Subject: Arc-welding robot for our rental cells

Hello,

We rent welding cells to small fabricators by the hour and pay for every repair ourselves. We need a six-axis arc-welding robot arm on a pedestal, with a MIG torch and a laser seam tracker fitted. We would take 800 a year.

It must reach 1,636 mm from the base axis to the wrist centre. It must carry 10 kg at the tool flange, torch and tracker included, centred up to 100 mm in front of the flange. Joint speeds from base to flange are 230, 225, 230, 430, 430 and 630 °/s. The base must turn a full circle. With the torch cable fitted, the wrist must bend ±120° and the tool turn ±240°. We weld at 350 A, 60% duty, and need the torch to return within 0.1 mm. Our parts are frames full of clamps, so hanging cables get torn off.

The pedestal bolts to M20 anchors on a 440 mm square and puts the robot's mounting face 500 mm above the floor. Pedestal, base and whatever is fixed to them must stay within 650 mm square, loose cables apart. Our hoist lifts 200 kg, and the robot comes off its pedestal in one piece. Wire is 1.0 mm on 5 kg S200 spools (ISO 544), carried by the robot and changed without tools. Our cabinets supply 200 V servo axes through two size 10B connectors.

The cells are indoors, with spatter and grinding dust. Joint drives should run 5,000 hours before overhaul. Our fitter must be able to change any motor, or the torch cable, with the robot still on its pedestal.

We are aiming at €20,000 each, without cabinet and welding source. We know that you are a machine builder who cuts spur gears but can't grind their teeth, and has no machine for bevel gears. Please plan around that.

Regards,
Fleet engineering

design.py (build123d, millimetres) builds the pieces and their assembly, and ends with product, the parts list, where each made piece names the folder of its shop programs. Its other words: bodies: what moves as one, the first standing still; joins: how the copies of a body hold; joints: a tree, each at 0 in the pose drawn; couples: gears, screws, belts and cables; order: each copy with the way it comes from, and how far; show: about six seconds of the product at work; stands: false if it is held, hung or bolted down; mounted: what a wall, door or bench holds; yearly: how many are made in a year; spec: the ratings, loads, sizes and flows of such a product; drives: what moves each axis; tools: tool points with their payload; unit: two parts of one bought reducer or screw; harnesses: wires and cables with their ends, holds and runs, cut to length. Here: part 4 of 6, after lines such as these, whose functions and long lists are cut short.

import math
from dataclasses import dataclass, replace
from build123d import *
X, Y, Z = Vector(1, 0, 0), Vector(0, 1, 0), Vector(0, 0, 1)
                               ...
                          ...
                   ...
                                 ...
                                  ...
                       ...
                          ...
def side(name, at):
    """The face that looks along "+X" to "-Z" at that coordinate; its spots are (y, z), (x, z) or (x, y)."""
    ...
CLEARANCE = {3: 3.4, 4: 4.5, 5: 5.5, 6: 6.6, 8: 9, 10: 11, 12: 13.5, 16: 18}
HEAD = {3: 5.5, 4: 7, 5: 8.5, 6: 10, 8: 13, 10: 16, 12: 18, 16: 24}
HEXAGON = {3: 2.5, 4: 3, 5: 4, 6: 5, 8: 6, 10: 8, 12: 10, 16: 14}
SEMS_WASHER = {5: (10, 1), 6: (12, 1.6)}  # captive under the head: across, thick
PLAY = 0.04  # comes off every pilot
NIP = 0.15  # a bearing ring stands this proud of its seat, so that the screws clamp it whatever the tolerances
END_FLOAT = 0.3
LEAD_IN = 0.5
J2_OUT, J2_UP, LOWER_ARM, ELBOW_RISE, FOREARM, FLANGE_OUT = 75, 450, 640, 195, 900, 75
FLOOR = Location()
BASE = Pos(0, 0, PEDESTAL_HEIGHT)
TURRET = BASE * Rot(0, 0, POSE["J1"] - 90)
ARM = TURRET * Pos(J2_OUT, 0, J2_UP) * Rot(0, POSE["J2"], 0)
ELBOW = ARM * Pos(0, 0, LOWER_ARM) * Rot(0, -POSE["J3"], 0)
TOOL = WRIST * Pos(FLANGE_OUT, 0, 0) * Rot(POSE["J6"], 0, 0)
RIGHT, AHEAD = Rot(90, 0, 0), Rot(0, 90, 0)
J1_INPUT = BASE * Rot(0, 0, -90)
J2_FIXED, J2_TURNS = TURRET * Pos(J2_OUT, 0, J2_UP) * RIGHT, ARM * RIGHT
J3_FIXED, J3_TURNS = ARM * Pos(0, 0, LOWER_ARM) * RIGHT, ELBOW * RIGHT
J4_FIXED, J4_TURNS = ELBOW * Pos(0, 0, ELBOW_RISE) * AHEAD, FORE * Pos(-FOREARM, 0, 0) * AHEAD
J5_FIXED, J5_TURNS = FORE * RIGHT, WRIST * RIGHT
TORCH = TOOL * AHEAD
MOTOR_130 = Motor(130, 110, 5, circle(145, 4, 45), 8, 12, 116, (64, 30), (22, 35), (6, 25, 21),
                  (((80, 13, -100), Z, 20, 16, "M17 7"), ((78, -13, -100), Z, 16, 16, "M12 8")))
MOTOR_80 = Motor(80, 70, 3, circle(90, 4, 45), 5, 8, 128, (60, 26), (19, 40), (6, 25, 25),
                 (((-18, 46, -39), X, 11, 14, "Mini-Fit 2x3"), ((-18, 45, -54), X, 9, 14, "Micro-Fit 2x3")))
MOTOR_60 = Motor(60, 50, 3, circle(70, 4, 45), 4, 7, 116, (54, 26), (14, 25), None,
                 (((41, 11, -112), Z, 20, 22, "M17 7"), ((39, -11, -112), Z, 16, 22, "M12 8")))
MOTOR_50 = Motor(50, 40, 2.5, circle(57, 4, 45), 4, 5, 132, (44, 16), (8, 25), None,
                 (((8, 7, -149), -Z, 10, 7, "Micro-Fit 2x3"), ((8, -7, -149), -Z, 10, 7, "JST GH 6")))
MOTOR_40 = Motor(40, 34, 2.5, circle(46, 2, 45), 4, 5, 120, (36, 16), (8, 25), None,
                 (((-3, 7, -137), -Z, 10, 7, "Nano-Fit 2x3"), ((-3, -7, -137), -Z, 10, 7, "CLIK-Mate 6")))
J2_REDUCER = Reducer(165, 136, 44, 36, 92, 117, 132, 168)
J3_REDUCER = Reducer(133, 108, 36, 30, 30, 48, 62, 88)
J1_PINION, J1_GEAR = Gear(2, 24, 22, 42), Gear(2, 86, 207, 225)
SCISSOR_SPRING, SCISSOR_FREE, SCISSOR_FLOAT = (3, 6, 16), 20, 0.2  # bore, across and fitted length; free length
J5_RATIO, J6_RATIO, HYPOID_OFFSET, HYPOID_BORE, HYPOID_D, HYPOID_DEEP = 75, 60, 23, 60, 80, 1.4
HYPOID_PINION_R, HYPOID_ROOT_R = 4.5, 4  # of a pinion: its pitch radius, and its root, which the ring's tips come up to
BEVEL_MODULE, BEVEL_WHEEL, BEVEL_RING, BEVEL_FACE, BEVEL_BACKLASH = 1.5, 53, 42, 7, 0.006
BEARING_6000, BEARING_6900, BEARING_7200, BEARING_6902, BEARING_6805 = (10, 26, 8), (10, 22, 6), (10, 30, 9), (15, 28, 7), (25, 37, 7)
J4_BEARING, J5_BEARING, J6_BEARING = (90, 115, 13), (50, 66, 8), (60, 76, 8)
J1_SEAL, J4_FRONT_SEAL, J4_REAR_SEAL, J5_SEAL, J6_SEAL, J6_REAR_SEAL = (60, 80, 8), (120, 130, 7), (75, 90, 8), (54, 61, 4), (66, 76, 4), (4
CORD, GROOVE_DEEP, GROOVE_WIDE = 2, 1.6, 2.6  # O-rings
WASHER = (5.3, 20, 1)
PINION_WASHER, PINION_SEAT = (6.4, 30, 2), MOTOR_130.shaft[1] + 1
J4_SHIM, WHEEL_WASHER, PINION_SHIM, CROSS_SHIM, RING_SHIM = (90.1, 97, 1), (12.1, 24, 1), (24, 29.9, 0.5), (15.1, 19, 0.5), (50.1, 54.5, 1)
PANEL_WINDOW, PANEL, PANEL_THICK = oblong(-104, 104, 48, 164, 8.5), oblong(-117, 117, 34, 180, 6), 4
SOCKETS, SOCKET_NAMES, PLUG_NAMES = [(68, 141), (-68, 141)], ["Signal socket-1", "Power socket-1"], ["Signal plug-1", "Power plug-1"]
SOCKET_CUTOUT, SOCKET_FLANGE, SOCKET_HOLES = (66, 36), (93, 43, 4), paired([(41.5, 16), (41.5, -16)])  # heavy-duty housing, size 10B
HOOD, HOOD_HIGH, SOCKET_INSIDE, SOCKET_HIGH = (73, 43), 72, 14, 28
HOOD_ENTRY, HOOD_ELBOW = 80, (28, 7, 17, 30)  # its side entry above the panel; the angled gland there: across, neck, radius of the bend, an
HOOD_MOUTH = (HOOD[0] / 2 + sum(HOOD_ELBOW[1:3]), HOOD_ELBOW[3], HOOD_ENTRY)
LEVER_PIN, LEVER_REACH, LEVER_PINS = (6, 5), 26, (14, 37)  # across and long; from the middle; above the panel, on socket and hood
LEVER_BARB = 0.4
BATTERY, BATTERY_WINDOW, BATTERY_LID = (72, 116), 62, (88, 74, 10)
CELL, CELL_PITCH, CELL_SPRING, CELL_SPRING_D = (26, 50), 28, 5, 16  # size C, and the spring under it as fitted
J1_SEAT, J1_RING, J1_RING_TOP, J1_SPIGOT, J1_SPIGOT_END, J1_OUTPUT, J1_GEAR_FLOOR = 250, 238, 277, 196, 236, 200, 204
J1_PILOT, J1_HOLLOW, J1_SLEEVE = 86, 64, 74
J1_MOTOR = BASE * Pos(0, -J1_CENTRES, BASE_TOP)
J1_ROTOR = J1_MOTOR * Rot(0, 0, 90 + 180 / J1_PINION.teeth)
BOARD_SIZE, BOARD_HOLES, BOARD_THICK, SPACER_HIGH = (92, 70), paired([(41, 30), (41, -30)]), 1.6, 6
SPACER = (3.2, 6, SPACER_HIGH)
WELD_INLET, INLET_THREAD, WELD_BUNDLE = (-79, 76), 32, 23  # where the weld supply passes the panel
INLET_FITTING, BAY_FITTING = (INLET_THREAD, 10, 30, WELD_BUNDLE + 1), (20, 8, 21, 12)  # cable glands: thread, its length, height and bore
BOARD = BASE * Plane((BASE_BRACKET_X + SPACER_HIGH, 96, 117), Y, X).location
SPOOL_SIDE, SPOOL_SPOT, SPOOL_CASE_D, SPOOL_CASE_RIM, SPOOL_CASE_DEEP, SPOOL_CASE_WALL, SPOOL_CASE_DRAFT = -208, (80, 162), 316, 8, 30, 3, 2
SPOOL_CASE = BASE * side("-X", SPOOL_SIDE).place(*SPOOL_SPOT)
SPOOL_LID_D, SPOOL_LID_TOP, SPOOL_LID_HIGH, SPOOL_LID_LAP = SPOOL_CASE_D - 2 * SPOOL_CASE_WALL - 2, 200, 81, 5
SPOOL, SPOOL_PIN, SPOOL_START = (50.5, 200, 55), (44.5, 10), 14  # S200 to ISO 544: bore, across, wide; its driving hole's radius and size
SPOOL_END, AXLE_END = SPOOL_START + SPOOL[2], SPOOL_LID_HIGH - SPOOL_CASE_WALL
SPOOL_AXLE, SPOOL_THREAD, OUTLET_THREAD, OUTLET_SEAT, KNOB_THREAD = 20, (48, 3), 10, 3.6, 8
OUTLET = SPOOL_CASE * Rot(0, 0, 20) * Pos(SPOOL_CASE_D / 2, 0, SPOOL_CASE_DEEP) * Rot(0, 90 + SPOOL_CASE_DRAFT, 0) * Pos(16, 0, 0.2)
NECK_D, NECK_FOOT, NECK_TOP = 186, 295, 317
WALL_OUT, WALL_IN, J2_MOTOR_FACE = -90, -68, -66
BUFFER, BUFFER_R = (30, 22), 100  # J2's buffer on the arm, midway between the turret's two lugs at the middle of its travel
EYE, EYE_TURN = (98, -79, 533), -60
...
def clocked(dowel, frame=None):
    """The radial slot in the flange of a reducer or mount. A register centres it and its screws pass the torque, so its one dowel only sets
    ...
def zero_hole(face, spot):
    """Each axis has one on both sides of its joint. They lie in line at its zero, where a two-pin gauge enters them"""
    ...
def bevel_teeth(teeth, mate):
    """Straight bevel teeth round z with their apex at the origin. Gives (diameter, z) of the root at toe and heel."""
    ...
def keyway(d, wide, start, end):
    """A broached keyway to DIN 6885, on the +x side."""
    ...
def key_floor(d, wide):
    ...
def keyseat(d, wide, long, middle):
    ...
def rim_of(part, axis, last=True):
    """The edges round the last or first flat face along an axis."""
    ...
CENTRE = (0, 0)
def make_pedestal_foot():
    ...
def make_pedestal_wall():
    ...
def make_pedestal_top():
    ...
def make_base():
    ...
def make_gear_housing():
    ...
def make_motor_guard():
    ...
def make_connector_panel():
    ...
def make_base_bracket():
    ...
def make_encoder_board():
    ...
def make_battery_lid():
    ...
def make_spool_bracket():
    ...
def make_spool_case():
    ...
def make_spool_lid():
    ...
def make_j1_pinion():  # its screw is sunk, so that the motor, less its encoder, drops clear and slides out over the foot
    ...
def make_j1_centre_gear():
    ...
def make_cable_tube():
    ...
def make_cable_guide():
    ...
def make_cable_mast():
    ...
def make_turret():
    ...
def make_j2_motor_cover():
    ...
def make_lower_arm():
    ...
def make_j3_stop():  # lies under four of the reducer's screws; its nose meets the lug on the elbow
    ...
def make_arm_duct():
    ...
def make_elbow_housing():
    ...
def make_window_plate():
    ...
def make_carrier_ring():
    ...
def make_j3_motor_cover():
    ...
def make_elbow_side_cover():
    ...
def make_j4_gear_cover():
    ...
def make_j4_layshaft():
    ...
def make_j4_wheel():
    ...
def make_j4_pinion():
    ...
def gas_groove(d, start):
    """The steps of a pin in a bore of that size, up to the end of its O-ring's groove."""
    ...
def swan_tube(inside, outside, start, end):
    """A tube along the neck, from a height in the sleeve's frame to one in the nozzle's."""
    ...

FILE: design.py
def make_core_head():
    (d, pitch), start, spigot = CORE_THREAD, CORE_END - CORE_SPIGOT, CORE_D - 2 * CORE_WALL - 0.1
    with BuildPart() as head:
        turned([(spigot - 2 * LEAD_IN, start)] + steps(start + LEAD_IN, (spigot, CORE_END), (CORE_D, DIFFUSER_SEAT)), steps(start, (CORE_BORE, DIFFUSER_SEAT)), edge=0)
        drilled(side("+Z", DIFFUSER_SEAT), [CENTRE], d - pitch, CORE_TAP + 2 * pitch, tap=d, thread=CORE_TAP)
    return head.part


def core_stub(seat, way):
    """The threaded stub that draws a shoulder onto an end of the core, metal to metal."""
    (d, pitch), relief, tip = CORE_THREAD, seat + 2 * way, seat + CORE_STUB * way
    note("thread", male=True, d=d, pitch=pitch, start=tip, end=relief)
    return steps(seat, (d - 1.4 * pitch, relief), (d, tip))[::way]


def make_core_plug():
    d = CORE_PLUG - PLAY
    beds = [step for start in BAND_STARTS for step in ((d, start), (BAND_SEAT, start + BAND_WIDE + END_FLOAT))]
    with BuildPart() as plug:
        turned([(CORE_PLUG - 2, CORE_PLUG_START)] + steps(CORE_PLUG_START + 2, *gas_groove(CORE_PLUG, PLUG_GROOVE), *beds, (d, CORE_START)) + core_stub(CORE_START, 1),
               steps(CORE_PLUG_START, (CORE_BORE, CORE_START + CORE_STUB)), edge=0)
        flats(side("-Z", CORE_PLUG_START), 13, CORE_PLUG, 6)
    return plug.part


def make_neck_head():
    d, pitch = NOZZLE_THREAD
    with BuildPart() as head:
        turned([(NOZZLE_D - 3, -15)] + steps(-13, (NOZZLE_D, HEAD_SEAT), (d - 2, HEAD_SEAT + 3), (d, HEAD_END)), steps(-15, (SWAN_D + 0.1, 0), (SWAN_D - 2 * SWAN_WALL, HEAD_END)), edge=0)
        note("thread", male=True, d=d, pitch=pitch, start=HEAD_END, end=HEAD_SEAT + 3)
        for angle in (70, 105):  # the solder is fed through these
            drilled(side("+X", NOZZLE_D / 2).moved(Rot(0, 0, angle)), [(0, -7)], 3, 4, through=True)
    return head.part


def make_gas_diffuser():
    d = 14
    with BuildPart() as diffuser:
        turned(core_stub(DIFFUSER_SEAT, -1) + steps(DIFFUSER_SEAT, (d + 2, DIFFUSER_SEAT + 5), (d, TIP_SEAT)), steps(DIFFUSER_SEAT - CORE_STUB, (CORE_BORE, TIP_SEAT)), edge=0)
        flats(side("+Z", TIP_SEAT), 12, d, 6)
        drilled(side("+Z", TIP_SEAT), [CENTRE], 6.8, 20, tap=8, thread=10)
        for face in ("+X", "+Y"):  # gas ports
            drilled(side(face, d / 2), [(0, TIP_SEAT - 15)], 2.5, d, through=True)
    return diffuser.part


def make_gas_nozzle():  # it touches only its insulating lining
    (start, end), (seat, floor), (d, pitch) = NOZZLE_ENDS, LINING, LINING_THREAD
    with BuildPart() as nozzle:
        turned(steps(start, (NOZZLE_D, NOZZLE_KNURL), (NOZZLE_D - 0.6, end - 22)) + [(22, end)], steps(start, (d, LINING_THREAD_END + 2 * pitch), (seat, floor), (19, end - 22)) + [(16, end)], edge=0)
        note("thread", male=False, d=d, pitch=pitch, start=start, end=LINING_THREAD_END + 2 * pitch)
        note("knurl", d=NOZZLE_D, start=start, end=NOZZLE_KNURL)
    return nozzle.part


def clamp_half(way):
    """Half of a neck clamp, above or below the neck."""
    end = side("+X", CLAMP_LONG / 2)
    plate(end, oblong(*CLAMP_SIDES, *sorted((way * CLAMP_GAP, way * CLAMP_HIGH)), 1), CLAMP_LONG)
    bore(end, CENTRE, SWAN_D, CLAMP_LONG + 0.5)


def make_clamp_block():
    here = TOOL * Pos(CLAMP_AT[0], 0, 0)
    with BuildPart() as block:
        clamp_half(1)
        cleared(replace(CLAMP_BOLTS, spots=CLAMP_BOLTS.spots[:2]), here, sunk=CLAMP_HIGH + CLAMP_GAP - CLAMP_BOLTS.grip)
        tapped(replace(HOLE_PLATE_BOLTS, spots=HOLE_PLATE_BOLTS.spots[:2]), here)
    return block.part


def make_clamp_cap():
    with BuildPart() as cap:
        clamp_half(-1)
        tapped(replace(CLAMP_BOLTS, spots=CLAMP_BOLTS.spots[:2]), TOOL * Pos(CLAMP_AT[0], 0, 0))
    return cap.part


def make_hole_plate():
    with BuildPart() as holed:
        top = side("+Y", HOLE_PLATE_OUT)
        plate(top, HOLE_PLATE, HOLE_PLATE_THICK)
        cleared(HOLE_PLATE_BOLTS)
        tapped(SLOT_PLATE_BOLTS, through=HOLE_PLATE_THICK)
        drilled(top, [(x, -16) for x, _ in HOLE_PLATE_BOLTS.spots], CLEARANCE[4], HOLE_PLATE_THICK, through=True)  # for the other hand
        drilled(top, [(312, -2), (324, -5), (324, 4), (371, -3), (381, -1)], 3.3, HOLE_PLATE_THICK, through=True)
        drilled(side("+Z", HOLE_PLATE[2][1]), [(x, HOLE_PLATE_OUT - HOLE_PLATE_THICK / 2) for x in (313, 330, *CLAMP_AT)], 2.5, 6)
    return holed.part


def make_slotted_plate():
    with BuildPart() as slotted:
        top = side("+Y", HOLE_PLATE_OUT + SLOT_PLATE_THICK)
        plate(top, SLOT_PLATE, SLOT_PLATE_THICK)
        r = CLEARANCE[6] / 2
        for x in SLOT_ROWS:
            pocket(top, oblong(x - r, x + r, SLOT_ENDS[0] - r, SLOT_ENDS[1] + r, r), SLOT_PLATE_THICK + 0.5)
        cleared(SLOT_PLATE_BOLTS)
    return slotted.part


def tracker_plate(top, thick):
    with BuildPart() as piece:
        plate(side("+Y", top), TRACKER_POST, thick)
        drilled(side("+Y", top), TRACKER_BOLTS.spots, CLEARANCE[6], thick, through=True)
    return piece.part


def make_tracker_post():
    return tracker_plate(HOLE_PLATE_OUT, HOLE_PLATE_OUT - TRACKER_SIDES[1] - TRACKER_INSULATOR)


def make_tracker_insulator():  # with the bushes round the two screws, it parts the tracker's case from the torch
    return tracker_plate(TRACKER_SIDES[1] + TRACKER_INSULATOR, TRACKER_INSULATOR)


# ================================================================ bought units and standard parts
def o_ring_groove(face, d):
    add(face.place() * spin([(d, 0), (d + 2 * GROOVE_WIDE, 0), (d + 2 * GROOVE_WIDE, -GROOVE_DEEP), (d, -GROOVE_DEEP)]), mode=Mode.SUBTRACT)


def rotor_profile(motor, gap):
    """Shaft, brake disc and magnet drum, from the back of the motor to its shaft's shoulder."""
    journal, long = motor.shaft[0] + 4 + gap / 5, motor.length
    return steps(2 - long - gap, (journal, round(-0.88 * long) - gap), (0.6 * motor.size + gap, round(-0.82 * long) + gap), (journal, round(-0.68 * long) - gap),
                 (0.5 * motor.size + gap, round(-0.16 * long) + gap), (journal, motor.pilot_high + 3))


def motor_sockets(motor):
    for mouth, way, across, deep, _ in motor.sockets:
        with Locations(Plane(mouth, z_dir=-way)):
            Box(across + 3, across + 3, deep, align=(Align.CENTER, Align.CENTER, Align.MIN))


def make_motor(motor):
    with BuildPart() as case:
        face = side("-Z", 0)
        pad(face, square(motor.size, motor.size / 8), motor.flange)
        pad(face, square(motor.size, motor.size / 4), motor.length)
        for x, y in motor.holes:  # the corners are cut back for the screws
            reach = abs(x) - HEAD[motor.screw] / 2 - 0.5
            pad(face.raised(motor.flange), oblong(*sorted((math.copysign(reach, x), 2 * x)), *sorted((math.copysign(reach, y), 2 * y)), HEAD[motor.screw] / 2), motor.length, mode=Mode.SUBTRACT)
        turned(steps(-1, (motor.pilot - PLAY, motor.pilot_high)))
        boss(face, motor.holes, CLEARANCE[motor.screw], motor.flange, mode=Mode.SUBTRACT)
        room = rotor_profile(motor, 0.5)
        add(spin([(0, room[0][1]), *room, (0, room[-1][1])]), mode=Mode.SUBTRACT)
        if motor is MOTOR_130:
            pad(side("+X", motor.size / 2), oblong(-28, 28, -115, -101, 3), 4)
        if motor.size > MOTOR_50.size:
            motor_sockets(motor)
            o_ring_groove(face.flipped(), motor.pilot + 2)
    return case.part


def make_encoder(motor):
    d, long = motor.encoder
    with BuildPart() as encoder:
        turned(steps(-motor.length - long, (d, -motor.length)), edge=2)
        if motor.size <= MOTOR_50.size:
            motor_sockets(motor)
    return encoder.part


def make_rotor(motor):
    d, long = motor.shaft
    with BuildPart() as rotor:
        turned(rotor_profile(motor, 0) + steps(motor.pilot_high + 3, (d - PLAY / 2, long)))
        if motor.key:
            keyseat(d, *motor.key)
        if motor is MOTOR_130:
            tapped(J1_PINION_BOLT)
        if motor is MOTOR_60:
            drilled(J4_PINION_PIN.face, J4_PINION_PIN.spots, J4_PINION_PIN.d, J4_PINION_PIN.length, through=True)
    return rotor.part


def make_key(wide, long):  # DIN 6885 A
    with BuildPart() as key:
        with BuildSketch(Plane.YZ):
            SlotOverall(long, wide, rotation=90)
        extrude(amount=wide)
    return key.part


def race(d, start, play=0):
    """The steps of the bearing that carries a reducer's input."""
    return (d + play, start - play / 2), (d + 10 + play, start + 8 + play / 2)


def make_j1_reducer_case():
    with BuildPart() as case:
        turned(steps(J1_SPIGOT_END, (J1_SPIGOT - PLAY, J1_SEAT), (J1_RING, J1_RING_TOP)), steps(J1_SPIGOT_END, (160.1, J1_RING_TOP)), edge=1)
        o_ring_groove(J1_CASE_BOLTS.face, J1_SPIGOT + 4)
        tapped(J1_CASE_BOLTS)
        clocked(J1_CASE_DOWELS)
        zero_hole(side("-X", -J1_RING / 2), (0, J1_RING_TOP - 6))
        boss(side("+Y", -J1_RING / 2), [(-12, 264)], 9, 3, mode=Mode.SUBTRACT)  # grease port
    return case.part


def make_j1_reducer_output():
    with BuildPart() as output:
        turned(steps(J1_SPIGOT_END + 2, (160, J1_RING_TOP + 0.5), (J1_OUTPUT, NECK_FOOT), (J1_PILOT - PLAY, NECK_FOOT + 3)),
               steps(J1_SPIGOT_END + 2, *race(J1_SLEEVE, J1_SEAT, 0.1), (J1_SLEEVE + 0.1, J1_RING_TOP + 0.5), (J1_HOLLOW, NECK_FOOT + 3)))
        tapped(TURRET_BOLTS)
        clocked(TURRET_DOWELS)
        zero_hole(side("-Y", -J1_OUTPUT / 2), (0, J1_RING_TOP + 8))
        o_ring_groove(TURRET_BOLTS.face, J1_FACE_RING)
    return output.part


def make_j1_reducer_input():
    with BuildPart() as sleeve:
        turned(steps(J1_GEAR.end - 8, (J1_SLEEVE - PLAY, J1_GEAR.end), (104, J1_SPIGOT_END + 1), *race(J1_SLEEVE, J1_SEAT), (J1_SLEEVE, J1_RING_TOP)), steps(J1_GEAR.end - 8, (J1_HOLLOW, J1_RING_TOP)))
        tapped(J1_GEAR_BOLTS, through=J1_SPIGOT_END + 1 - J1_GEAR.end)
    return sleeve.part


def make_reducer_case(reducer, bolts, dowels, frame, zero):
    with BuildPart() as case:
        turned(steps(reducer.carrier + 2, (reducer.barrel_d, reducer.flange), (reducer.flange_d, reducer.seat), (reducer.barrel_d - PLAY, reducer.end)),
               steps(reducer.carrier + 2, (reducer.barrel_d - 15.9, reducer.end)))
        o_ring_groove(side("+Z", reducer.seat), reducer.barrel_d + 2)
        cleared(bolts, frame)
        clocked(dowels, frame)
        zero_hole(side("+X", reducer.barrel_d / 2).moved(Rot(0, 0, zero)), (0, reducer.carrier + 8))
    return case.part


def make_reducer_carrier(reducer, bolts, dowels, frame, o_ring):
    with BuildPart() as carrier:
        turned(steps(reducer.carrier - 4, (reducer.pilot_d - PLAY, reducer.carrier), (reducer.barrel_d - 16, reducer.end - 9)),
               steps(reducer.carrier - 4, *race(reducer.input_d, reducer.flange, 0.1), (reducer.input_d + 0.1, reducer.end - 9)))
        tapped(bolts, frame)
        clocked(dowels, frame)
        o_ring_groove(side("-Z", reducer.carrier), o_ring)
    return carrier.part


def make_reducer_input(reducer, motor, motor_face):
    start, end, (d, long) = motor.pilot_high + 3, reducer.end + motor_face - 2, motor.shaft
    with BuildPart() as shaft:
        turned(steps(start, *race(reducer.input_d, reducer.flange + motor_face), (reducer.input_d, end - 6), (reducer.barrel_d - 18, end)))
        bore(side("-Z", start), CENTRE, d, long + 1 - start, fit=True)
        keyway(d, motor.key[0], start, long + 1)
    return shaft.part


def make_ring(bearing, inner, thrust=True):
    d, outside, wide = bearing
    land = d + 0.32 * (outside - d) + 0.1 * (not inner)
    rollers = [(land, 0.2 * wide), (land + 0.6 * wide, wide / 2), (land, 0.8 * wide)] * thrust
    track = [(land, 0), *rollers, (land, wide)]
    with BuildPart() as ring:
        turned(track if inner else steps(0, (outside, wide)), steps(0, (d, wide)) if inner else track, edge=0.3)
    return ring.part


def make_lip_seal(seal):
    d, outside, wide = seal
    with BuildPart() as ring:
        add(spin([(outside, 0), (outside, wide), (outside - 2, wide), (outside - 2, 1.2), (d + 3, 1.2), (d + 2, wide - 0.5), (d, wide - 0.5), (d, wide - 1.5), (d + 1, 0)]))
    return ring.part


def make_o_ring(d, cord=CORD):
    with BuildPart() as ring:
        Torus((d + cord) / 2, cord / 2)
    return ring.part


def make_washer(size):
    with BuildPart() as washer:
        turned(steps(0, size[1:]), steps(0, size[::2]), edge=0)
    return washer.part


def coupling_jaws(start, high, count, mode):
    for k in range(count):
        pad(side("+Z", start).moved(Rot(0, 0, 360 * k / count)), [(4, -1.5, 0), (9, -4, 0), (9, 4, 0), (4, 1.5, 0)], high, mode=mode)


def make_coupling_hub():
    with BuildPart() as hub:
        turned(steps(-COUPLING_HUB, (20, 0)), steps(-COUPLING_HUB, (MOTOR_40.shaft[0] - PLAY / 2, 0)), edge=0)
        pad(side("-Z", 0), oblong(-0.5, 0.5, 0, 11), COUPLING_HUB, mode=Mode.SUBTRACT)
        coupling_jaws(0, COUPLING_HUB - 1, 2, Mode.ADD)
    return hub.part


def make_coupling_spider():  # only its soft pips lie between the hubs, so no thrust reaches the motor
    with BuildPart() as spider:
        boss(side("+Z", 1), [CENTRE], 17.8, COUPLING_HUB - 2)
        boss(side("+Z", 0.1), circle(13, 4, 45), 2, COUPLING_HUB - 0.2)
        coupling_jaws(0, COUPLING_HUB, 4, Mode.SUBTRACT)
    return spider.part


PINION_END, PINION_THREAD = MOTOR_40.shaft[1] + COUPLING_HUB, (GLAND_ENDS[2] - PINION_NUT[2], GLAND_ENDS[2])


def make_pinion_locknut():
    start, end = PINION_THREAD
    with BuildPart() as nut:
        turned(steps(start, (18, end - 1.5), (14.5, end)), steps(start, (PINION_NUT[0], end)), edge=0)
        flats(side("-Z", start), 16, 18, 5)
    return nut.part


def make_hypoid_pinion():
    root = 2 * HYPOID_ROOT_R - 0.2
    with BuildPart() as pinion:
        turned(steps(PINION_END, (MOTOR_40.shaft[0] - PLAY / 2, PINION_THREAD[0] - 1), (BEARING_7200[0], PINION_SHOULDER), (15, PINION_SHOULDER + 5), (11, PINION_SHOULDER + 8))
               + steps(PINION_SHOULDER + 11, (root, PINION_TIP)), edge=0.3)
    return pinion.part


def hypoid_teeth(face, count):
    """Right-hand teeth, which a one-start pinion crosses at its lead angle. The pinion comes from -x, on +y if the ring faces +z and on -y if it faces -z."""
    toe, middle, heel = (-math.sqrt(d ** 2 / 4 - HYPOID_OFFSET ** 2) for d in (HYPOID_BORE - 2, (HYPOID_BORE + HYPOID_D) / 2, HYPOID_D + 2))
    base = HYPOID_OFFSET / (1 + middle / (count * HYPOID_PINION_R))  # the pinion's thread advances by this much while the ring turns one radian
    way = face.n.Z
    near, far = ([face.at(x, way * HYPOID_OFFSET).rotate(Axis.Z, way * math.degrees(x / base) + turn) for x in (toe, middle, heel)] for turn in (0, 180 / count))
    outline = Wire([Edge.make_three_point_arc(*near), Edge.make_line(near[2], far[2]), Edge.make_three_point_arc(*far[::-1]), Edge.make_line(far[0], near[0])])
    with PolarLocations(0, count):
        add(Solid.extrude(Face(outline), face.n * -HYPOID_DEEP), mode=Mode.SUBTRACT)


def hexagon_hole(start, end):
    pad(side("+Z", start), hexagon(CROSS_SHAFT_FLATS), end - start, mode=Mode.SUBTRACT)


def make_j5_hypoid_ring():
    hub, teeth = J5_RING_BOLTS.face.origin.Z, -J5_PINION_SPOT[0] - HYPOID_ROOT_R
    with BuildPart() as ring:
        turned(steps(hub + RING_NIP, (RING_SHIM[1], CASE_ROOM_FLOOR + 0.7), (HYPOID_D, teeth)), steps(hub + RING_NIP, (HUB_PILOT, hub + J5_RING_BOLTS.grip), (HYPOID_BORE, teeth)), edge=0.3)
        hypoid_teeth(side("+Z", teeth), J5_RATIO)
        cleared(J5_RING_BOLTS)
        dowelled(J5_RING_DOWELS, upper=True)
    return ring.part


def make_j6_hypoid_ring():
    start, teeth, end = HUB_ENDS[1] + CROSS_SHIM[2], -J6_PINION_SPOT[0] + HYPOID_ROOT_R, CROSS_SHAFT_ENDS[1]
    with BuildPart() as ring:
        turned(steps(start, (CROSS_SHIM[1], start + 1), (26, teeth + 2), (HYPOID_D - 4, end)), edge=0.3)
        turned(steps(teeth, (HYPOID_D, end)), steps(teeth, (HYPOID_BORE, end)), edge=0)
        turned(steps(end, (28, COVER_SPIGOT), (BEARING_6805[0], COVER_SPIGOT + 6.5)), steps(end, (WASHER[1] + 1, COVER_SPIGOT + 6.5)), edge=0)
        hypoid_teeth(side("-Z", teeth), J6_RATIO)
        hexagon_hole(start, end)
    return ring.part


def make_bevel_wheel():
    face, back, end = CROSS_SHAFT_ENDS[0], PLATE_FLOOR - 0.5, PLATE_OUT - CROSS_SHIM[2]
    with BuildPart() as wheel:
        toe, heel = bevel_teeth(BEVEL_WHEEL, BEVEL_RING)
        add(spin([(0, face), (toe[0] - 2, face), toe, heel, (heel[0], back), (22, back), (22, end), (0, end)]))
        hexagon_hole(face, end)
    return wheel.part


def make_bevel_ring():
    shoulder = RING_FRONT - J6_BEARING[2]
    with BuildPart() as ring:
        toe, heel = bevel_teeth(BEVEL_RING, BEVEL_WHEEL)
        track, seat = J6_REAR_SEAL[0], BEVEL_SEAT - NIP  # a ground sleeve runs through the cap's lip seal
        add(spin([(track - 1.6, SEAL_SEAT), *steps(SEAL_SEAT + 2, (track, toe[1])), toe, heel, (heel[0], 44), *steps(44, (64.5, shoulder), (J6_BEARING[0] - PLAY, seat)),
                  (WRIST_BORE, seat), (WRIST_BORE, 44), (track - 2.6, toe[1]), (track - 2.6, SEAL_SEAT)]))
        tapped(BEVEL_BOLTS)
    return ring.part


def make_screw(bolts):
    d, long, kind = bolts.d, bolts.length, bolts.kind
    with BuildPart() as screw:
        if bolts.plain:
            turned(steps(0, (d, long)), edge=d / 10)
            return screw.part
        kind = "Cap screw" if kind in ("Stainless screw", "Sems screw") else kind
        head = {"Cap screw": [(d, 0), (HEAD[d], 0), (HEAD[d], 0.9 * d), (HEAD[d] - 0.2 * d, d)],
                "Button screw": [(d, 0), (1.9 * d, 0), (1.9 * d, 0.1 * d), (1.5 * d, 0.4 * d), (d, 0.55 * d)],
                "Countersunk screw": [(d, -0.62 * d), (2.24 * d, 0)]}.get(kind, [(d, 0)])
        if bolts.kind == "Sems screw":
            across, thick = SEMS_WASHER[d]
            head = [(d, 0), (across, 0), (across, thick)] + [(wide, z + thick) for wide, z in head[1:]]
        turned([(0.8 * d, -long), (d, 0.1 * d - long), *head], edge=0)
        with BuildSketch(Plane.XY.offset(head[-1][1])):
            RegularPolygon((HEXAGON[d] if kind == "Cap screw" else 0.55 * d) / 2, 6, major_radius=False)
        extrude(amount=-0.5 * d, mode=Mode.SUBTRACT)
    return screw.part


def make_lifting_eye():
    with BuildPart() as eye:
        turned(steps(-17, (10, 0), (20, 6)) + [(13, 10)])
        with Locations(Pos(0, 0, 26) * RIGHT):
            Torus(16.5, 4)
    return eye.part


def make_j2_buffer():
    with BuildPart() as buffer:
        turned(steps(0, BUFFER), steps(0, (BUFFER_BOLT.d + 0.3, BUFFER_BOLT.grip), (HEAD[BUFFER_BOLT.d] + 1, BUFFER[1])))
    return buffer.part


def make_grease_nipple():  # DIN 71412 A
    with BuildPart() as nipple:
        turned(steps(-NIPPLE.length, (NIPPLE.d, 3), (4.5, 5)) + [(6.5, 6.5), (6.5, 7.5), (4, 10)], edge=0)
        pad(side("+Z", 0), hexagon(7), 3)
    return nipple.part


def make_cable_gland(d, long, high, bundle):
    with BuildPart() as fitting:
        turned(steps(-long, (d, high / 3), (d + 2, 0.8 * high)) + [(d - 6, high)], edge=0)
        for start, thick in ((0, high / 6), (high / 3, high / 3)):
            pad(side("+Z", start), hexagon(d + 4, 1), thick)
        boss(side("+Z", -long), [CENTRE], bundle, long + high, mode=Mode.SUBTRACT)
    return fitting.part


def clip_loops(bores):
    return [(CLIP_REACH + sum(bores[:k]) + k * CLIP_WALL + d / 2, d / 2 + CLIP_WALL) for k, d in enumerate(bores)]


def make_clip(bores):
    with BuildPart() as clip:
        flank_face, loops = side("+Y", -CLIP_WIDE / 2), clip_loops(bores)
        pad(side("+Z", 0), oblong(-7, loops[-1][0], -CLIP_WIDE / 2, CLIP_WIDE / 2), CLIP_TAB)
        for more, mode in ((2 * CLIP_WALL - 0.2, Mode.ADD), (0, Mode.SUBTRACT)):
            for loop, d in zip(loops, bores):
                boss(flank_face, [loop], d + more, CLIP_WIDE, mode=mode)
        boss(side("+Z", 0), [CENTRE], 5.3, CLIP_TAB, mode=Mode.SUBTRACT)
    return clip.part


def make_cable_tie():
    """Round the forearm and the tracker's leads."""
    r, thick, wide = TUBE_D / 2, 1.3, 4.8
    with BuildPart() as tie:
        for more, mode in ((2 * thick, Mode.ADD), (0, Mode.SUBTRACT)):
            boss(side("+X", -wide / 2), [CENTRE], TUBE_D + more, wide, mode=mode)
            boss(side("+X", -wide / 2), [(0, TIE_LOOP[1])], TIE_LOOP[0] + more, wide, mode=mode)
        pad(side("+Y", r + 0.5), centred(CENTRE, 8, 9, 1), 6)  # head
    return tie.part


def lever_pins(up):
    boss(side("+Y", -HOOD[1] / 2 - LEVER_PIN[1]), paired([(LEVER_REACH, up)]), LEVER_PIN[0], HOOD[1] + 2 * LEVER_PIN[1])


def make_base_socket():
    with BuildPart() as socket:
        face = side("+Z", 0)
        pad(face, centred(CENTRE, *SOCKET_FLANGE[:2], 4), SOCKET_FLANGE[2])
        pad(face, centred(CENTRE, *HOOD, 4), SOCKET_HIGH)
        pad(face.flipped(), inset(centred(CENTRE, *SOCKET_CUTOUT, 2.5), 0.5), SOCKET_INSIDE)
        pad(face.raised(SOCKET_HIGH).flipped(), inset(centred(CENTRE, *SOCKET_CUTOUT, 3), 1), 12, mode=Mode.SUBTRACT)
        lever_pins(LEVER_PINS[0])
        boss(face, SOCKET_HOLES, CLEARANCE[4], SOCKET_FLANGE[2], mode=Mode.SUBTRACT)
    return socket.part


def make_base_plug():
    (d, neck, bend, drop), mouth, entry = HOOD_ELBOW, side("+Z", SOCKET_HIGH), side("+X", HOOD[0] / 2).moved(Pos(0, 0, HOOD_ENTRY))
    with BuildPart() as plug:
        pad(mouth, centred(CENTRE, *HOOD, 4), HOOD_HIGH)
        fillet(rim_of(plug, Axis.Z), 3)
        pad(mouth.flipped(), inset(centred(CENTRE, *SOCKET_CUTOUT, 3), 1.1), 11)
        lever_pins(LEVER_PINS[1])
        pad(entry, hexagon(d + 2, 1), neck)
        revolve(Face(Wire.make_circle(d / 2, Plane(entry.place(up=neck)))), Axis(entry.at(bend, 0, neck), Z), 90)
        pad(side("-Y", 0).moved(Pos(*HOOD_MOUTH)), hexagon(d + 2, 1), drop - bend)
    return plug.part


def make_locking_lever():  # drawn shut; its sprung jaws snap over the socket's pivots and the hood's pins, and their cams are left off
    (low, high), half, end, d = LEVER_PINS, HOOD[1] / 2 + 0.5, SOCKET_FLANGE[0] / 2 + 2, LEVER_PIN[0]
    cheek, wide = side("+Y", -half - 3), 2 * half + 6
    with BuildPart() as lever:
        pad(cheek, [(LEVER_REACH - 5, low - 4.5, 1), (end, low - 4.5, 3), (end, high + 14, 2), (end - 5, high + 14, 2), (end - 5, high + 4.5, 1), (LEVER_REACH - 5, high + 4.5, 1)], wide)
        pad(side("+Y", -half), oblong(0, end - 4, 0, 2 * high), 2 * half, mode=Mode.SUBTRACT)
        boss(cheek, [(LEVER_REACH, up) for up in LEVER_PINS], d, wide, mode=Mode.SUBTRACT)
        for up in LEVER_PINS:
            pad(cheek, centred((LEVER_REACH, up), 32, d - 2 * LEVER_BARB, 2), wide, mode=Mode.SUBTRACT)
            pad(cheek, [(LEVER_REACH - 6, up - d / 2 - 0.8, 0), (LEVER_REACH + 4, up, 0), (LEVER_REACH - 6, up + d / 2 + 0.8, 0)], wide, mode=Mode.SUBTRACT)
    return lever.part


def make_locknut(d, high):
    with BuildPart() as nut:
        pad(side("+Z", 0), hexagon(d + 4, 1), high)
        boss(side("+Z", 0), [CENTRE], d, high, mode=Mode.SUBTRACT)
    return nut.part


def make_spool_axle():
    with BuildPart() as axle:
        turned(steps(SPOOL_CASE_WALL, (50, SPOOL_START - 3), *race(SPOOL_AXLE, SPOOL_END - 14), (SPOOL_AXLE, AXLE_END)))
        tapped(SPOOL_AXLE_BOLTS, through=SPOOL_START - 3 - SPOOL_CASE_WALL)
        boss(side("-Z", AXLE_END), [CENTRE], KNOB_THREAD, 16, mode=Mode.SUBTRACT)
    return axle.part

def make_spool_hub():
    start, end = SPOOL_START - 3, AXLE_END - 1
    with BuildPart() as hub:
        turned(steps(start, (104, SPOOL_START), (SPOOL[0] - 0.3, SPOOL_END - 1), (SPOOL_THREAD[0], end)), steps(start, *race(SPOOL_AXLE, SPOOL_END - 14, 0.1), (SPOOL_AXLE + 0.1, end)))
        boss(side("+Z", SPOOL_START), [(SPOOL_PIN[0], 0)], SPOOL_PIN[1] - 0.5, 10)
    return hub.part


def make_spool_nut():
    with BuildPart() as nut:
        turned(steps(SPOOL_END, (74, AXLE_END - 1)), steps(SPOOL_END, (SPOOL_THREAD[0], AXLE_END - 1)))
        boss(side("+Z", SPOOL_END), circle(80, 8), 14, AXLE_END - SPOOL_END, mode=Mode.SUBTRACT)
    return nut.part


def make_wire_spool():
    d, outside, _ = SPOOL
    with BuildPart() as spool:
        turned(steps(SPOOL_START, (outside, SPOOL_START + 4), (outside - 20, SPOOL_END - 4), (outside, SPOOL_END)), steps(SPOOL_START, (d, SPOOL_END)))
        boss(side("+Z", SPOOL_START), [(SPOOL_PIN[0], 0)], SPOOL_PIN[1], 14, mode=Mode.SUBTRACT)
    return spool.part


def make_lid_knob():
    with BuildPart() as knob:
        turned(steps(-16, (KNOB_THREAD, 0), (18, 10), (40, 22)))
        boss(side("+Z", 10), circle(46, 7), 12, 12, mode=Mode.SUBTRACT)
    return knob.part


def make_outlet_nipple():
    with BuildPart() as nipple:
        turned(steps(-9, (OUTLET_THREAD, 0), (13, FEEDER_STUB)))
        pad(side("+Z", 0), hexagon(OUTLET_THREAD + 4, 1), 4)
        boss(side("+Z", -9), [CENTRE], 4, 9 + FEEDER_STUB, mode=Mode.SUBTRACT)
    return nipple.part


CELL_SPOTS, CELL_FLOOR = circle(CELL_PITCH * math.sqrt(2), 4, 45), BATTERY_LID[2] - 2 - CELL[1]
BOX_BACK = CELL_FLOOR - CELL_SPRING - 2


def make_battery_box():
    with BuildPart() as box:
        face = side("+Z", 0)
        pad(face, centred(CENTRE, *BATTERY_LID[:2], 6), 2)
        pad(face.flipped(), square(BATTERY_WINDOW - 1, 9), -BOX_BACK)
        for d, rim in ((CELL[0] + 0.6, 1.2), (CELL_SPRING_D + 0.1, 0)):  # the cells' bores, and the seats of their springs
            boss(side("+Z", CELL_FLOOR - CELL_SPRING + rim), CELL_SPOTS, d, CELL[1] + CELL_SPRING, mode=Mode.SUBTRACT)
        cleared(BATTERY_BOX_BOLTS, BATTERY_BOX)
        boss(face, about((-BATTERY[0], -BATTERY[1]), BATTERY_BOLTS.spots), CLEARANCE[4], 2, mode=Mode.SUBTRACT)
    return box.part


def make_cell():
    with BuildPart() as cell:
        turned(steps(0, (CELL[0], CELL[1] - 1.5), (7, CELL[1])))
    return cell.part


def make_cell_spring():  # a conical coil, drawn as its envelope
    with BuildPart() as spring:
        turned([(CELL_SPRING_D, 0), (CELL_SPRING_D, 1), (6, CELL_SPRING)], [(CELL_SPRING_D - 2, 0), (CELL_SPRING_D - 2, 1), (4, CELL_SPRING)], edge=0)
    return spring.part


def make_cell_link():
    """A twin leaf under the lid, pressed 0.5 by two cells."""
    half = [(6, 0), (CELL_PITCH / 2, -2.1), (CELL_PITCH / 2 + 3, -1.3)]
    line = [(-x, z) for x, z in half[::-1]] + half
    with BuildPart() as link:
        pad(side("+Y", -5), [(x, z, 0) for x, z in line] + [(x, z - 0.4, 0) for x, z in line[::-1]], 10)
    return link.part


def make_wire_feeder():
    with BuildPart() as feeder:
        pad(side("+Y", FEEDER_SIDES[0]), FEEDER, FEEDER_SIDES[1] - FEEDER_SIDES[0])
        fillet(rim_of(feeder, Axis.Y), 5)
        lid = side("-Y", FEEDER_SIDES[1])
        pad(lid, inset(FEEDER, 9), 6, mode=Mode.SUBTRACT)
        boss(lid.raised(1), about((-195, ELBOW_RISE), paired([(26, 15.5), (26, -15.5)])), 30, 5)  # feed rolls
        pad(side("+Y", FEEDER_MOTOR_SPOT[0] - FEEDER_MOTOR[0] / 2 - 1), FEEDER_GEARBOX, FEEDER_MOTOR[0] + 2)
        boss(side("+X", FEEDER_GEARBOX[1][0]), [FEEDER_MOTOR_SPOT], *FEEDER_MOTOR)
        boss(side("+X", FEEDER[1][0]), [J4_SPOT], 40, FEEDER_OUTLET)  # torch outlet
        boss(side("-X", FEEDER[0][0]), [J4_SPOT], 14, FEEDER_STUB)  # wire inlet
        under = side("-Z", FEEDER[0][1] + 3)
        boss(under, FEEDER_PORTS.values(), 16, FEEDER_STUB + 3)
        pad(under, centred(WELD_TERMINAL, 56, 16, 2), FEEDER_STUB + 3)
        tapped(FEEDER_BOLTS)
    return feeder.part


MOUNT_SOCKET, SWIVEL_END, LINER_START, LINER_END = 58, 74, 82, TIP_SEAT - 4


def make_collision_mount():
    rim, (wide, floor, key_end) = ADAPTER_THICK - MOUNT_PILOT[1], NECK_KEY
    with BuildPart() as mount:
        turned(steps(rim, (MOUNT_D, BAND_ENDS[0]), (BOOT_SEAT, BAND_ENDS[1] + 3), (58, 80), (65, BOOT_END)) + [(63, 122), (44, 130)] + steps(131, (43, NUT_ENDS[0] - 1), (MOUNT_THREAD[0], MOUNT_NOSE)),
               steps(rim, (MOUNT_PILOT[0], ADAPTER_THICK), *race(SWIVEL_FORK[0], MOUNT_SOCKET + 4, 0.1), (SWIVEL_FORK[0] + 0.1, SWIVEL_END + 0.1),
                     (LINER[0], LINER_START), (LINER[1] + 0.1, LINER_START + 10), (CORE_PLUG, MOUNT_FLOOR), (SLEEVE_SPIGOT, MOUNT_NOSE)))
        boss(side("+Z", SWIVEL_END), circle(10, 2), 3, 20, mode=Mode.SUBTRACT)  # gas ways
        for turn in (0, 180):
            pad(side("+Z", MOUNT_FLOOR).moved(TORCH.inverse() * SWAN * Rot(0, 0, turn)), centred((floor + 2, 0), 4, wide - PLAY / 2, 0), key_end - MOUNT_FLOOR)
        cleared(MOUNT_BOLTS, sunk=BAND_ENDS[1] + 3 - ADAPTER_THICK - MOUNT_BOLTS.grip)
        clocked(MOUNT_DOWEL)
    return mount.part


def make_torch_swivel():  # the standing part of the mount's rotary union for current, gas, wire and switch loops
    (d, wide), start = SWIVEL_FORK, CAP_BACK - FLANGE_OUT
    with BuildPart() as swivel:
        turned(steps(start, *race(d, MOUNT_SOCKET + 4), (d, SWIVEL_END)), steps(start, (d - 3.6, MOUNT_SOCKET), (LINER[0], SWIVEL_END)), edge=0)
        for way in (1, -1):
            pad(side("+Z", start), oblong(*sorted((way * wide / 2, way * d)), -d, d), 50, mode=Mode.SUBTRACT)
        boss(side("+Z", MOUNT_SOCKET), circle(10, 2), 3, 20, mode=Mode.SUBTRACT)  # gas ways
    return swivel.part


def make_boot_band():
    with BuildPart() as band:
        turned(steps(BAND_ENDS[0], (MOUNT_D + 1, BAND_ENDS[1])), steps(BAND_ENDS[0], (BOOT_SEAT + 3.5, BAND_ENDS[1])), edge=0.3)
    return band.part


def make_contact_band():
    crown = CORE_PLUG + 2 * (BAND_SQUEEZE - BAND_STRIP)
    inside = [(BAND_SEAT, 0), (BAND_SEAT, 1.5), (crown, BAND_WIDE / 2 - 1), (crown, BAND_WIDE / 2 + 1), (BAND_SEAT, BAND_WIDE - 1.5), (BAND_SEAT, BAND_WIDE)]
    with BuildPart() as band:
        turned([(d + 2 * BAND_STRIP, z) for d, z in inside], inside, edge=0)
        with Locations((0, 0, BAND_WIDE / 2)), PolarLocations(CORE_PLUG / 2, LOUVRES):
            Box(3, 0.6, BAND_WIDE - 2.4, mode=Mode.SUBTRACT)
    return band.part


def make_core_spring():  # its waves are drawn as a dish
    inside, outside, high, thick = CORE_SPRING
    with BuildPart() as spring:
        add(spin([(inside, 0), (outside, high - thick + 0.1), (outside, high + 0.1), (inside, thick)]))
    return spring.part


def make_core_sleeve():
    return swan_tube(CORE_D + 0.2, SWAN_D - 2 * SWAN_WALL - 0.2, SLEEVE_START + CORE_BUSH[2], HEAD_END - CORE_BUSH[2])


def make_neck_liner():
    return swan_tube(*LINER, LINER_START, LINER_END)


def make_bush(inside, outside, long, flange, thick):
    with BuildPart() as bush:
        turned(steps(-long, (outside, 0), (flange, thick)), steps(-long, (inside, thick)), edge=0.2)
    return bush.part


def make_nozzle_lining():
    d, end = LINING[0], LINING[1] - END_FLOAT
    with BuildPart() as lining:
        turned(steps(HEAD_SEAT, (NOZZLE_D - 0.6, NOZZLE_ENDS[0]), (LINING_THREAD[0], LINING_THREAD_END), (d - 0.3, end)), steps(HEAD_SEAT, (NOZZLE_THREAD[0], HEAD_END + 3), (19, end)), edge=0)
    return lining.part


def make_contact_tip():
    with BuildPart() as tip:
        turned(steps(-7, (8, 0), (10, 14)) + [(5, 23)], steps(-7, (LINER[1] + 0.1, LINER_END - TIP_SEAT)) + steps(-1.5, (1.2, 23)), edge=0.3)
    return tip.part


def make_seam_tracker():
    right, left = TRACKER_SIDES
    middle, top = (left + right) / 2, side("-X", TRACKER_OUTLINE[0][0])
    with BuildPart() as tracker:
        pad(side("+Y", right), TRACKER_OUTLINE, left - right)
        chamfer(rim_of(tracker, Axis.Y) + rim_of(tracker, Axis.Y, last=False), 1.5)
        shield = side("+X", TRACKER_OUTLINE[-1][0])
        pad(shield, oblong(right + 1, left - 1, 21, 105, 3), 9)  # spatter shield
        boss(shield.raised(7), [(middle, 92), (middle, 70), (middle, 36)], 12, 2, mode=Mode.SUBTRACT)  # camera, air and laser windows
        boss(shield.raised(7), [(middle, 70)], 8, 5, 10)  # air nozzle
        boss(shield.raised(9), [(y, z) for y in (right + 6, left - 6) for z in (26, 76, 100)], 4, 0.8, 30)  # the shield's screws
        boss(top, [(middle, z) for z in TRACKER_PORTS[:2]], 13, TRACKER_OUTLINE[0][0] - TRACKER_MOUTH)
        boss(top, [(middle, TRACKER_PORTS[2])], 11, 24)  # air fitting, left without a hose
        boss(top.raised(21), [(middle, TRACKER_PORTS[2])], 12.5, 2)  # its release collar
        for k in range(-6, 7):  # cooling ribs in a triangular field
            pad(side("-Y", left), oblong(238 + 8 * abs(k), 292, 69 + 4 * k, 71 + 4 * k), 1, mode=Mode.SUBTRACT)
        for d, deep, mode in ((HEAD[3] + 1, 3, Mode.SUBTRACT), (HEAD[3], 3, Mode.ADD), (HEXAGON[3], 1.5, Mode.SUBTRACT)):  # the sunk heads of its own screws
            boss(side("-Y", left), TRACKER_CASE_SCREWS, d, deep, mode=mode)
        tapped(TRACKER_BOLTS)
    return tracker.part


# ================================================================ assembly
BOLTS = [FOOT_BOLTS, FOOT_DOWELS, HOUSING_BOLTS, HOUSING_DOWELS, J1_CASE_BOLTS, J1_CASE_DOWELS, J1_GEAR_BOLTS, J1_MOTOR_BOLTS, J1_PINION_BOLT, J1_PLUG, J1_DRAIN, KEY_PLUG,
         *GUARD_BOLTS, PANEL_BOLTS, SOCKET_BOLTS, BASE_BRACKET_BOLTS, BOARD_BOLTS, EARTH_BOLT, BATTERY_BOLTS, BATTERY_BOX_BOLTS, SPOOL_BRACKET_BOLTS, SPOOL_AXLE_BOLTS,
         TURRET_BOLTS, TURRET_DOWELS, TUBE_BOLTS, GUIDE_BOLTS, MAST_BOLTS, J2_CARRIER_BOLTS, J2_CARRIER_DOWELS, J2_MOTOR_BOLTS, *COVER_BOLTS,
         J2_CASE_BOLTS, J2_CASE_DOWELS, BUFFER_BOLT, J3_CASE_BOLTS, J3_STOP_BOLTS, J3_CASE_DOWELS, *ARM_PLUGS, DUCT_BOLTS,
         J3_CARRIER_BOLTS, J3_CARRIER_DOWELS, J3_MOTOR_BOLTS, J3_COVER_BOLTS, SIDE_COVER_BOLTS, ELBOW_PLUGS, ELBOW_FRONT_PLUG, WINDOW_BOLTS, GEAR_COVER_BOLTS, GEAR_COVER_DOWELS, J4_MOTOR_BOLTS, J4_PINION_PIN,
         FEEDER_BRACKET_BOLTS, FEEDER_BOLTS, J4_GEAR_BOLTS, SPINDLE_BOLTS, SPINDLE_DOWELS, CHEEK_COVER_BOLTS, BAY_PLUG, CHEEK_PLUGS, CASE_BOLTS, CASE_DOWELS, *WRIST_MOTOR_BOLTS, CASE_COVER_BOLTS, CASE_PLUG, CASE_DRAIN,
         J5_RETAINER_BOLTS, J5_RING_BOLTS, J5_RING_DOWELS, WRIST_BOLTS, WRIST_DOWELS, WRIST_DRAIN, *CROSS_SHAFT_BOLTS, LID_BOLTS, CAP_BOLTS, CAP_DOWELS, EDGE_BOLTS, J6_RETAINER_BOLTS, BEVEL_BOLTS, ADAPTER_BOLTS, ADAPTER_DOWEL,
         MOUNT_BOLTS, MOUNT_DOWEL, CLAMP_BOLTS, HOLE_PLATE_BOLTS, SLOT_PLATE_BOLTS, TRACKER_BOLTS, *(bolts for _, bolts, _ in CLIPS.values())]
BATTERY_BOX = BASE * BATTERY_BOLTS.face.place(*BATTERY)
SOCKET_SEATS, INLET = [BASE * SOCKET_BOLTS.face.place(*spot) for spot in SOCKETS], BASE * SOCKET_BOLTS.face.place(*WELD_INLET)
LEVER_SEATS = [seat * Rot(0, 0, turn) for seat in SOCKET_SEATS for turn in (0, 180)]
WRIST_MOTORS = [J5_MOTOR, J6_MOTOR]
J4_BEARING_SEATS = [J4_FIXED * Pos(0, 0, z) for z in (J4_FRONT_SEAT - J4_BEARING[2], J4_REAR_SEAT)]
SEAT_6000, SEAT_6900 = (LAYSHAFT * Pos(0, 0, z) for z in (LAYSHAFT_SEAT, ELBOW_BACK - BEARING_6900[2]))
SEATS_7200 = [motor * Pos(0, 0, PINION_SHOULDER - (k + 1) * BEARING_7200[2]) for motor, places in zip(WRIST_MOTORS, PINION_BEARINGS.values()) for k in places]
SEATS_6902 = [J5_TURNS * Pos(0, 0, z) for z in (PLATE_OUT, HUB_ENDS[1] - BEARING_6902[2])]
COUPLING_SEATS = [Pos(0, 0, MOTOR_40.shaft[1]), Pos(0, 0, PINION_END) * Rot(180, 0, 90)]
CORE_BUSH_SEATS = [NOZZLE * Pos(0, 0, HEAD_END), SWAN * side("-Z", SLEEVE_START).place()]
TRACKER_BUSH_SEATS = [TOOL * TRACKER_BOLTS.face.place(*spot, TRACKER_BOLTS.grip - TRACKER_BUSH[2]) for spot in TRACKER_BOLTS.spots]


def copies(piece, places):
    return [place * piece for place in places]


def fasteners(name):
    joints = [bolts for bolts in BOLTS if bolts.name == name]
    return copies(make_screw(joints[0]), [b.frame * b.face.place(*spot, b.grip - b.length * b.plain) for b in joints for spot in b.spots])


def clip_place(name):
    _, bolts, turn = CLIPS[name]
    return bolts.frame * bolts.face.place(*bolts.spots[0]) * Rot(0, 0, turn)


def clips(*bores):
    return copies(make_clip(bores), [clip_place(name) for name in CLIPS if CLIPS[name][0] == bores])


def keys(d, key, shafts):
    return copies(make_key(*key[:2]), [shaft * Pos(key_floor(d, key[0]), 0, key[2]) for shaft in shafts])


def spring_seats(scissor, shaft):
    return [shaft * turn * Pos(scissor.r, SCISSOR_SPRING[2] / 2, scissor.gear.end) * RIGHT for turn in scissor.turns]


def o_rings(d, faces):
    return copies(make_o_ring(d), [face * Pos(0, 0, -GROOVE_DEEP / 2) for face in faces])


if __name__ == "__main__":
    assembly = Compound(children=[
        FLOOR * make_pedestal_foot(),  # Pedestal foot-1
        *copies(make_pedestal_wall(), PolarLocations(0, 4)),  # Pedestal wall
        BASE * make_pedestal_top(),  # Pedestal top-1
        BASE * make_base(),  # Base-1
        BASE * make_gear_housing(),  # Gear housing-1

        INLET * make_cable_gland(*INLET_FITTING),  # Cable gland-1
        INLET * side("-Z", -PANEL_THICK).place() * make_locknut(INLET_THREAD, 5),  # Gland nut-1
        BASE * make_motor_guard(),  # Motor guard-1
        BASE * make_connector_panel(),  # Connector panel-1
        BASE * make_base_bracket(),  # Base bracket-1
        BOARD * make_encoder_board(),  # Encoder board-1
        *copies(make_washer(SPACER), [BOARD * Pos(*spot, -SPACER_HIGH) for spot in BOARD_HOLES]),  # Board spacer
        SOCKET_SEATS[0] * make_base_socket(),  # Signal socket-1
        SOCKET_SEATS[1] * make_base_socket(),  # Power socket-1
        SOCKET_SEATS[0] * make_base_plug(),  # Signal plug-1
        SOCKET_SEATS[1] * make_base_plug(),  # Power plug-1
        *copies(make_locking_lever(), LEVER_SEATS),  # Locking lever
        BASE * make_spool_bracket(),  # Spool bracket-1
        SPOOL_CASE * make_spool_case(),  # Spool case-1
        SPOOL_CASE * make_spool_lid(),  # Spool lid-1
        SPOOL_CASE * make_spool_axle(),  # Spool axle-1
        SPOOL_CASE * make_spool_hub(),  # Spool hub-1
        SPOOL_CASE * make_wire_spool(),  # Wire spool-1
        SPOOL_CASE * make_spool_nut(),  # Spool nut-1
        SPOOL_CASE * Pos(0, 0, SPOOL_LID_HIGH) * make_lid_knob(),  # Lid knob-1
        OUTLET * make_outlet_nipple(),  # Outlet nipple-1
        OUTLET * side("-Z", -OUTLET_SEAT).place() * make_locknut(OUTLET_THREAD, 4),  # Outlet nut-1
        BATTERY_BOX * make_battery_box(),  # Battery box-1
        *copies(make_cell_spring(), [BATTERY_BOX * Pos(*spot, CELL_FLOOR - CELL_SPRING) for spot in CELL_SPOTS]),  # Cell spring
        *copies(make_cell(), [BATTERY_BOX * Pos(*spot, CELL_FLOOR + k % 2 * CELL[1]) * Rot(180 * k, 0, 0) for k, spot in enumerate(CELL_SPOTS)]),  # Cell
        *copies(make_cell_link(), [BATTERY_BOX * Pos(*spot, BATTERY_LID[2]) for spot in circle(CELL_PITCH, 2, 90)]),  # Cell link
        BATTERY_BOX * Pos(0, 0, 2) * make_battery_lid(),  # Battery lid-1
        BASE * make_j1_reducer_case(),  # J1 reducer case-1
        TURRET * make_j1_reducer_output(),  # J1 reducer output-1
        J1_INPUT * make_j1_reducer_input(),  # J1 reducer input-1
        J1_INPUT * make_j1_centre_gear(),  # J1 centre gear-1
        J1_ROTOR * make_j1_pinion(),  # J1 pinion-1
        J1_ROTOR * Pos(0, 0, PINION_SEAT) * make_washer(PINION_WASHER),  # Pinion washer-1
        BASE * Pos(0, 0, J1_GEAR_FLOOR - J1_SEAL[2]) * make_lip_seal(J1_SEAL),  # J1 seal-1
        *copies(make_motor(MOTOR_130), [J1_MOTOR, J2_MOTOR]),  # Motor 2000 W
        *copies(make_encoder(MOTOR_130), [J1_MOTOR, J2_MOTOR]),  # Encoder 2000 W
        *copies(make_rotor(MOTOR_130), [J1_ROTOR, J2_MOTOR]),  # Rotor 2000 W
        *keys(MOTOR_130.shaft[0], MOTOR_130.key, [J1_ROTOR, J2_MOTOR]) + keys(MOTOR_80.shaft[0], MOTOR_80.key, [J3_MOTOR]),  # Key 6x25
        TURRET * make_turret(),  # Turret-1
        TURRET * make_cable_tube(),  # Cable tube-1
        BASE * make_cable_guide(),  # Cable guide-1
        TURRET * make_cable_mast(),  # Cable mast-1
        TURRET * make_j2_motor_cover(),  # J2 motor cover-1
        TURRET * Pos(*EYE) * Rot(0, 0, EYE_TURN) * make_lifting_eye(),  # Lifting eye-1
        J2_TURNS * make_reducer_case(J2_REDUCER, J2_CASE_BOLTS, J2_CASE_DOWELS, J2_TURNS, 90),  # J2 reducer case-1
        J2_FIXED * make_reducer_carrier(J2_REDUCER, J2_CARRIER_BOLTS, J2_CARRIER_DOWELS, J2_FIXED, J2_FACE_RING),  # J2 reducer carrier-1
        J2_MOTOR * make_reducer_input(J2_REDUCER, MOTOR_130, J2_MOTOR_FACE),  # J2 reducer input-1
        ARM * make_lower_arm(),  # Lower arm-1
        ARM * BUFFER_BOLT.face.place(*BUFFER_BOLT.spots[0]) * make_j2_buffer(),  # J2 buffer-1
        ARM * ARM_RAIL.place() * make_arm_duct(),  # Arm duct-1
        J3_FIXED * make_reducer_case(J3_REDUCER, replace(J3_CASE_BOLTS, spots=J3_CASE_SPOTS), J3_CASE_DOWELS, J3_FIXED, 180),  # J3 reducer case-1
        J3_STOP * make_j3_stop(),  # J3 stop-1
        J3_TURNS * make_reducer_carrier(J3_REDUCER, J3_CARRIER_BOLTS, J3_CARRIER_DOWELS, J3_TURNS, J3_FACE_RING),  # J3 reducer carrier-1
        J3_MOTOR * make_reducer_input(J3_REDUCER, MOTOR_80, J3_MOTOR_FACE),  # J3 reducer input-1
        ELBOW * make_elbow_housing(),  # Elbow housing-1
        ELBOW * J3_CARRIER_BOLTS.face.place(up=J3_CARRIER_BOLTS.grip - CARRIER_RING[2]) * make_carrier_ring(),  # Carrier ring-1
        ELBOW * make_window_plate(),  # Window plate-1
        J3_MOTOR * make_motor(MOTOR_80),  # Motor 1000 W-1
        J3_MOTOR * make_encoder(MOTOR_80),  # Encoder 1000 W-1
        J3_MOTOR * make_rotor(MOTOR_80),  # Rotor 1000 W-1
        ELBOW * make_j3_motor_cover(),  # J3 motor cover-1
        ELBOW * make_elbow_side_cover(),  # Elbow side cover-1
        ELBOW * make_j4_gear_cover(),  # J4 gear cover-1
        J4_MOTOR * make_motor(MOTOR_60),  # Motor 400 W-1
        J4_MOTOR * make_encoder(MOTOR_60),  # Encoder 400 W-1
        J4_ROTOR * make_rotor(MOTOR_60),  # Rotor 400 W-1
        J4_ROTOR * make_j4_pinion(),  # J4 pinion-1
        LAYSHAFT_TURNS * make_j4_layshaft(),  # J4 layshaft-1
        LAYSHAFT_TURNS * make_j4_wheel(),  # J4 wheel-1
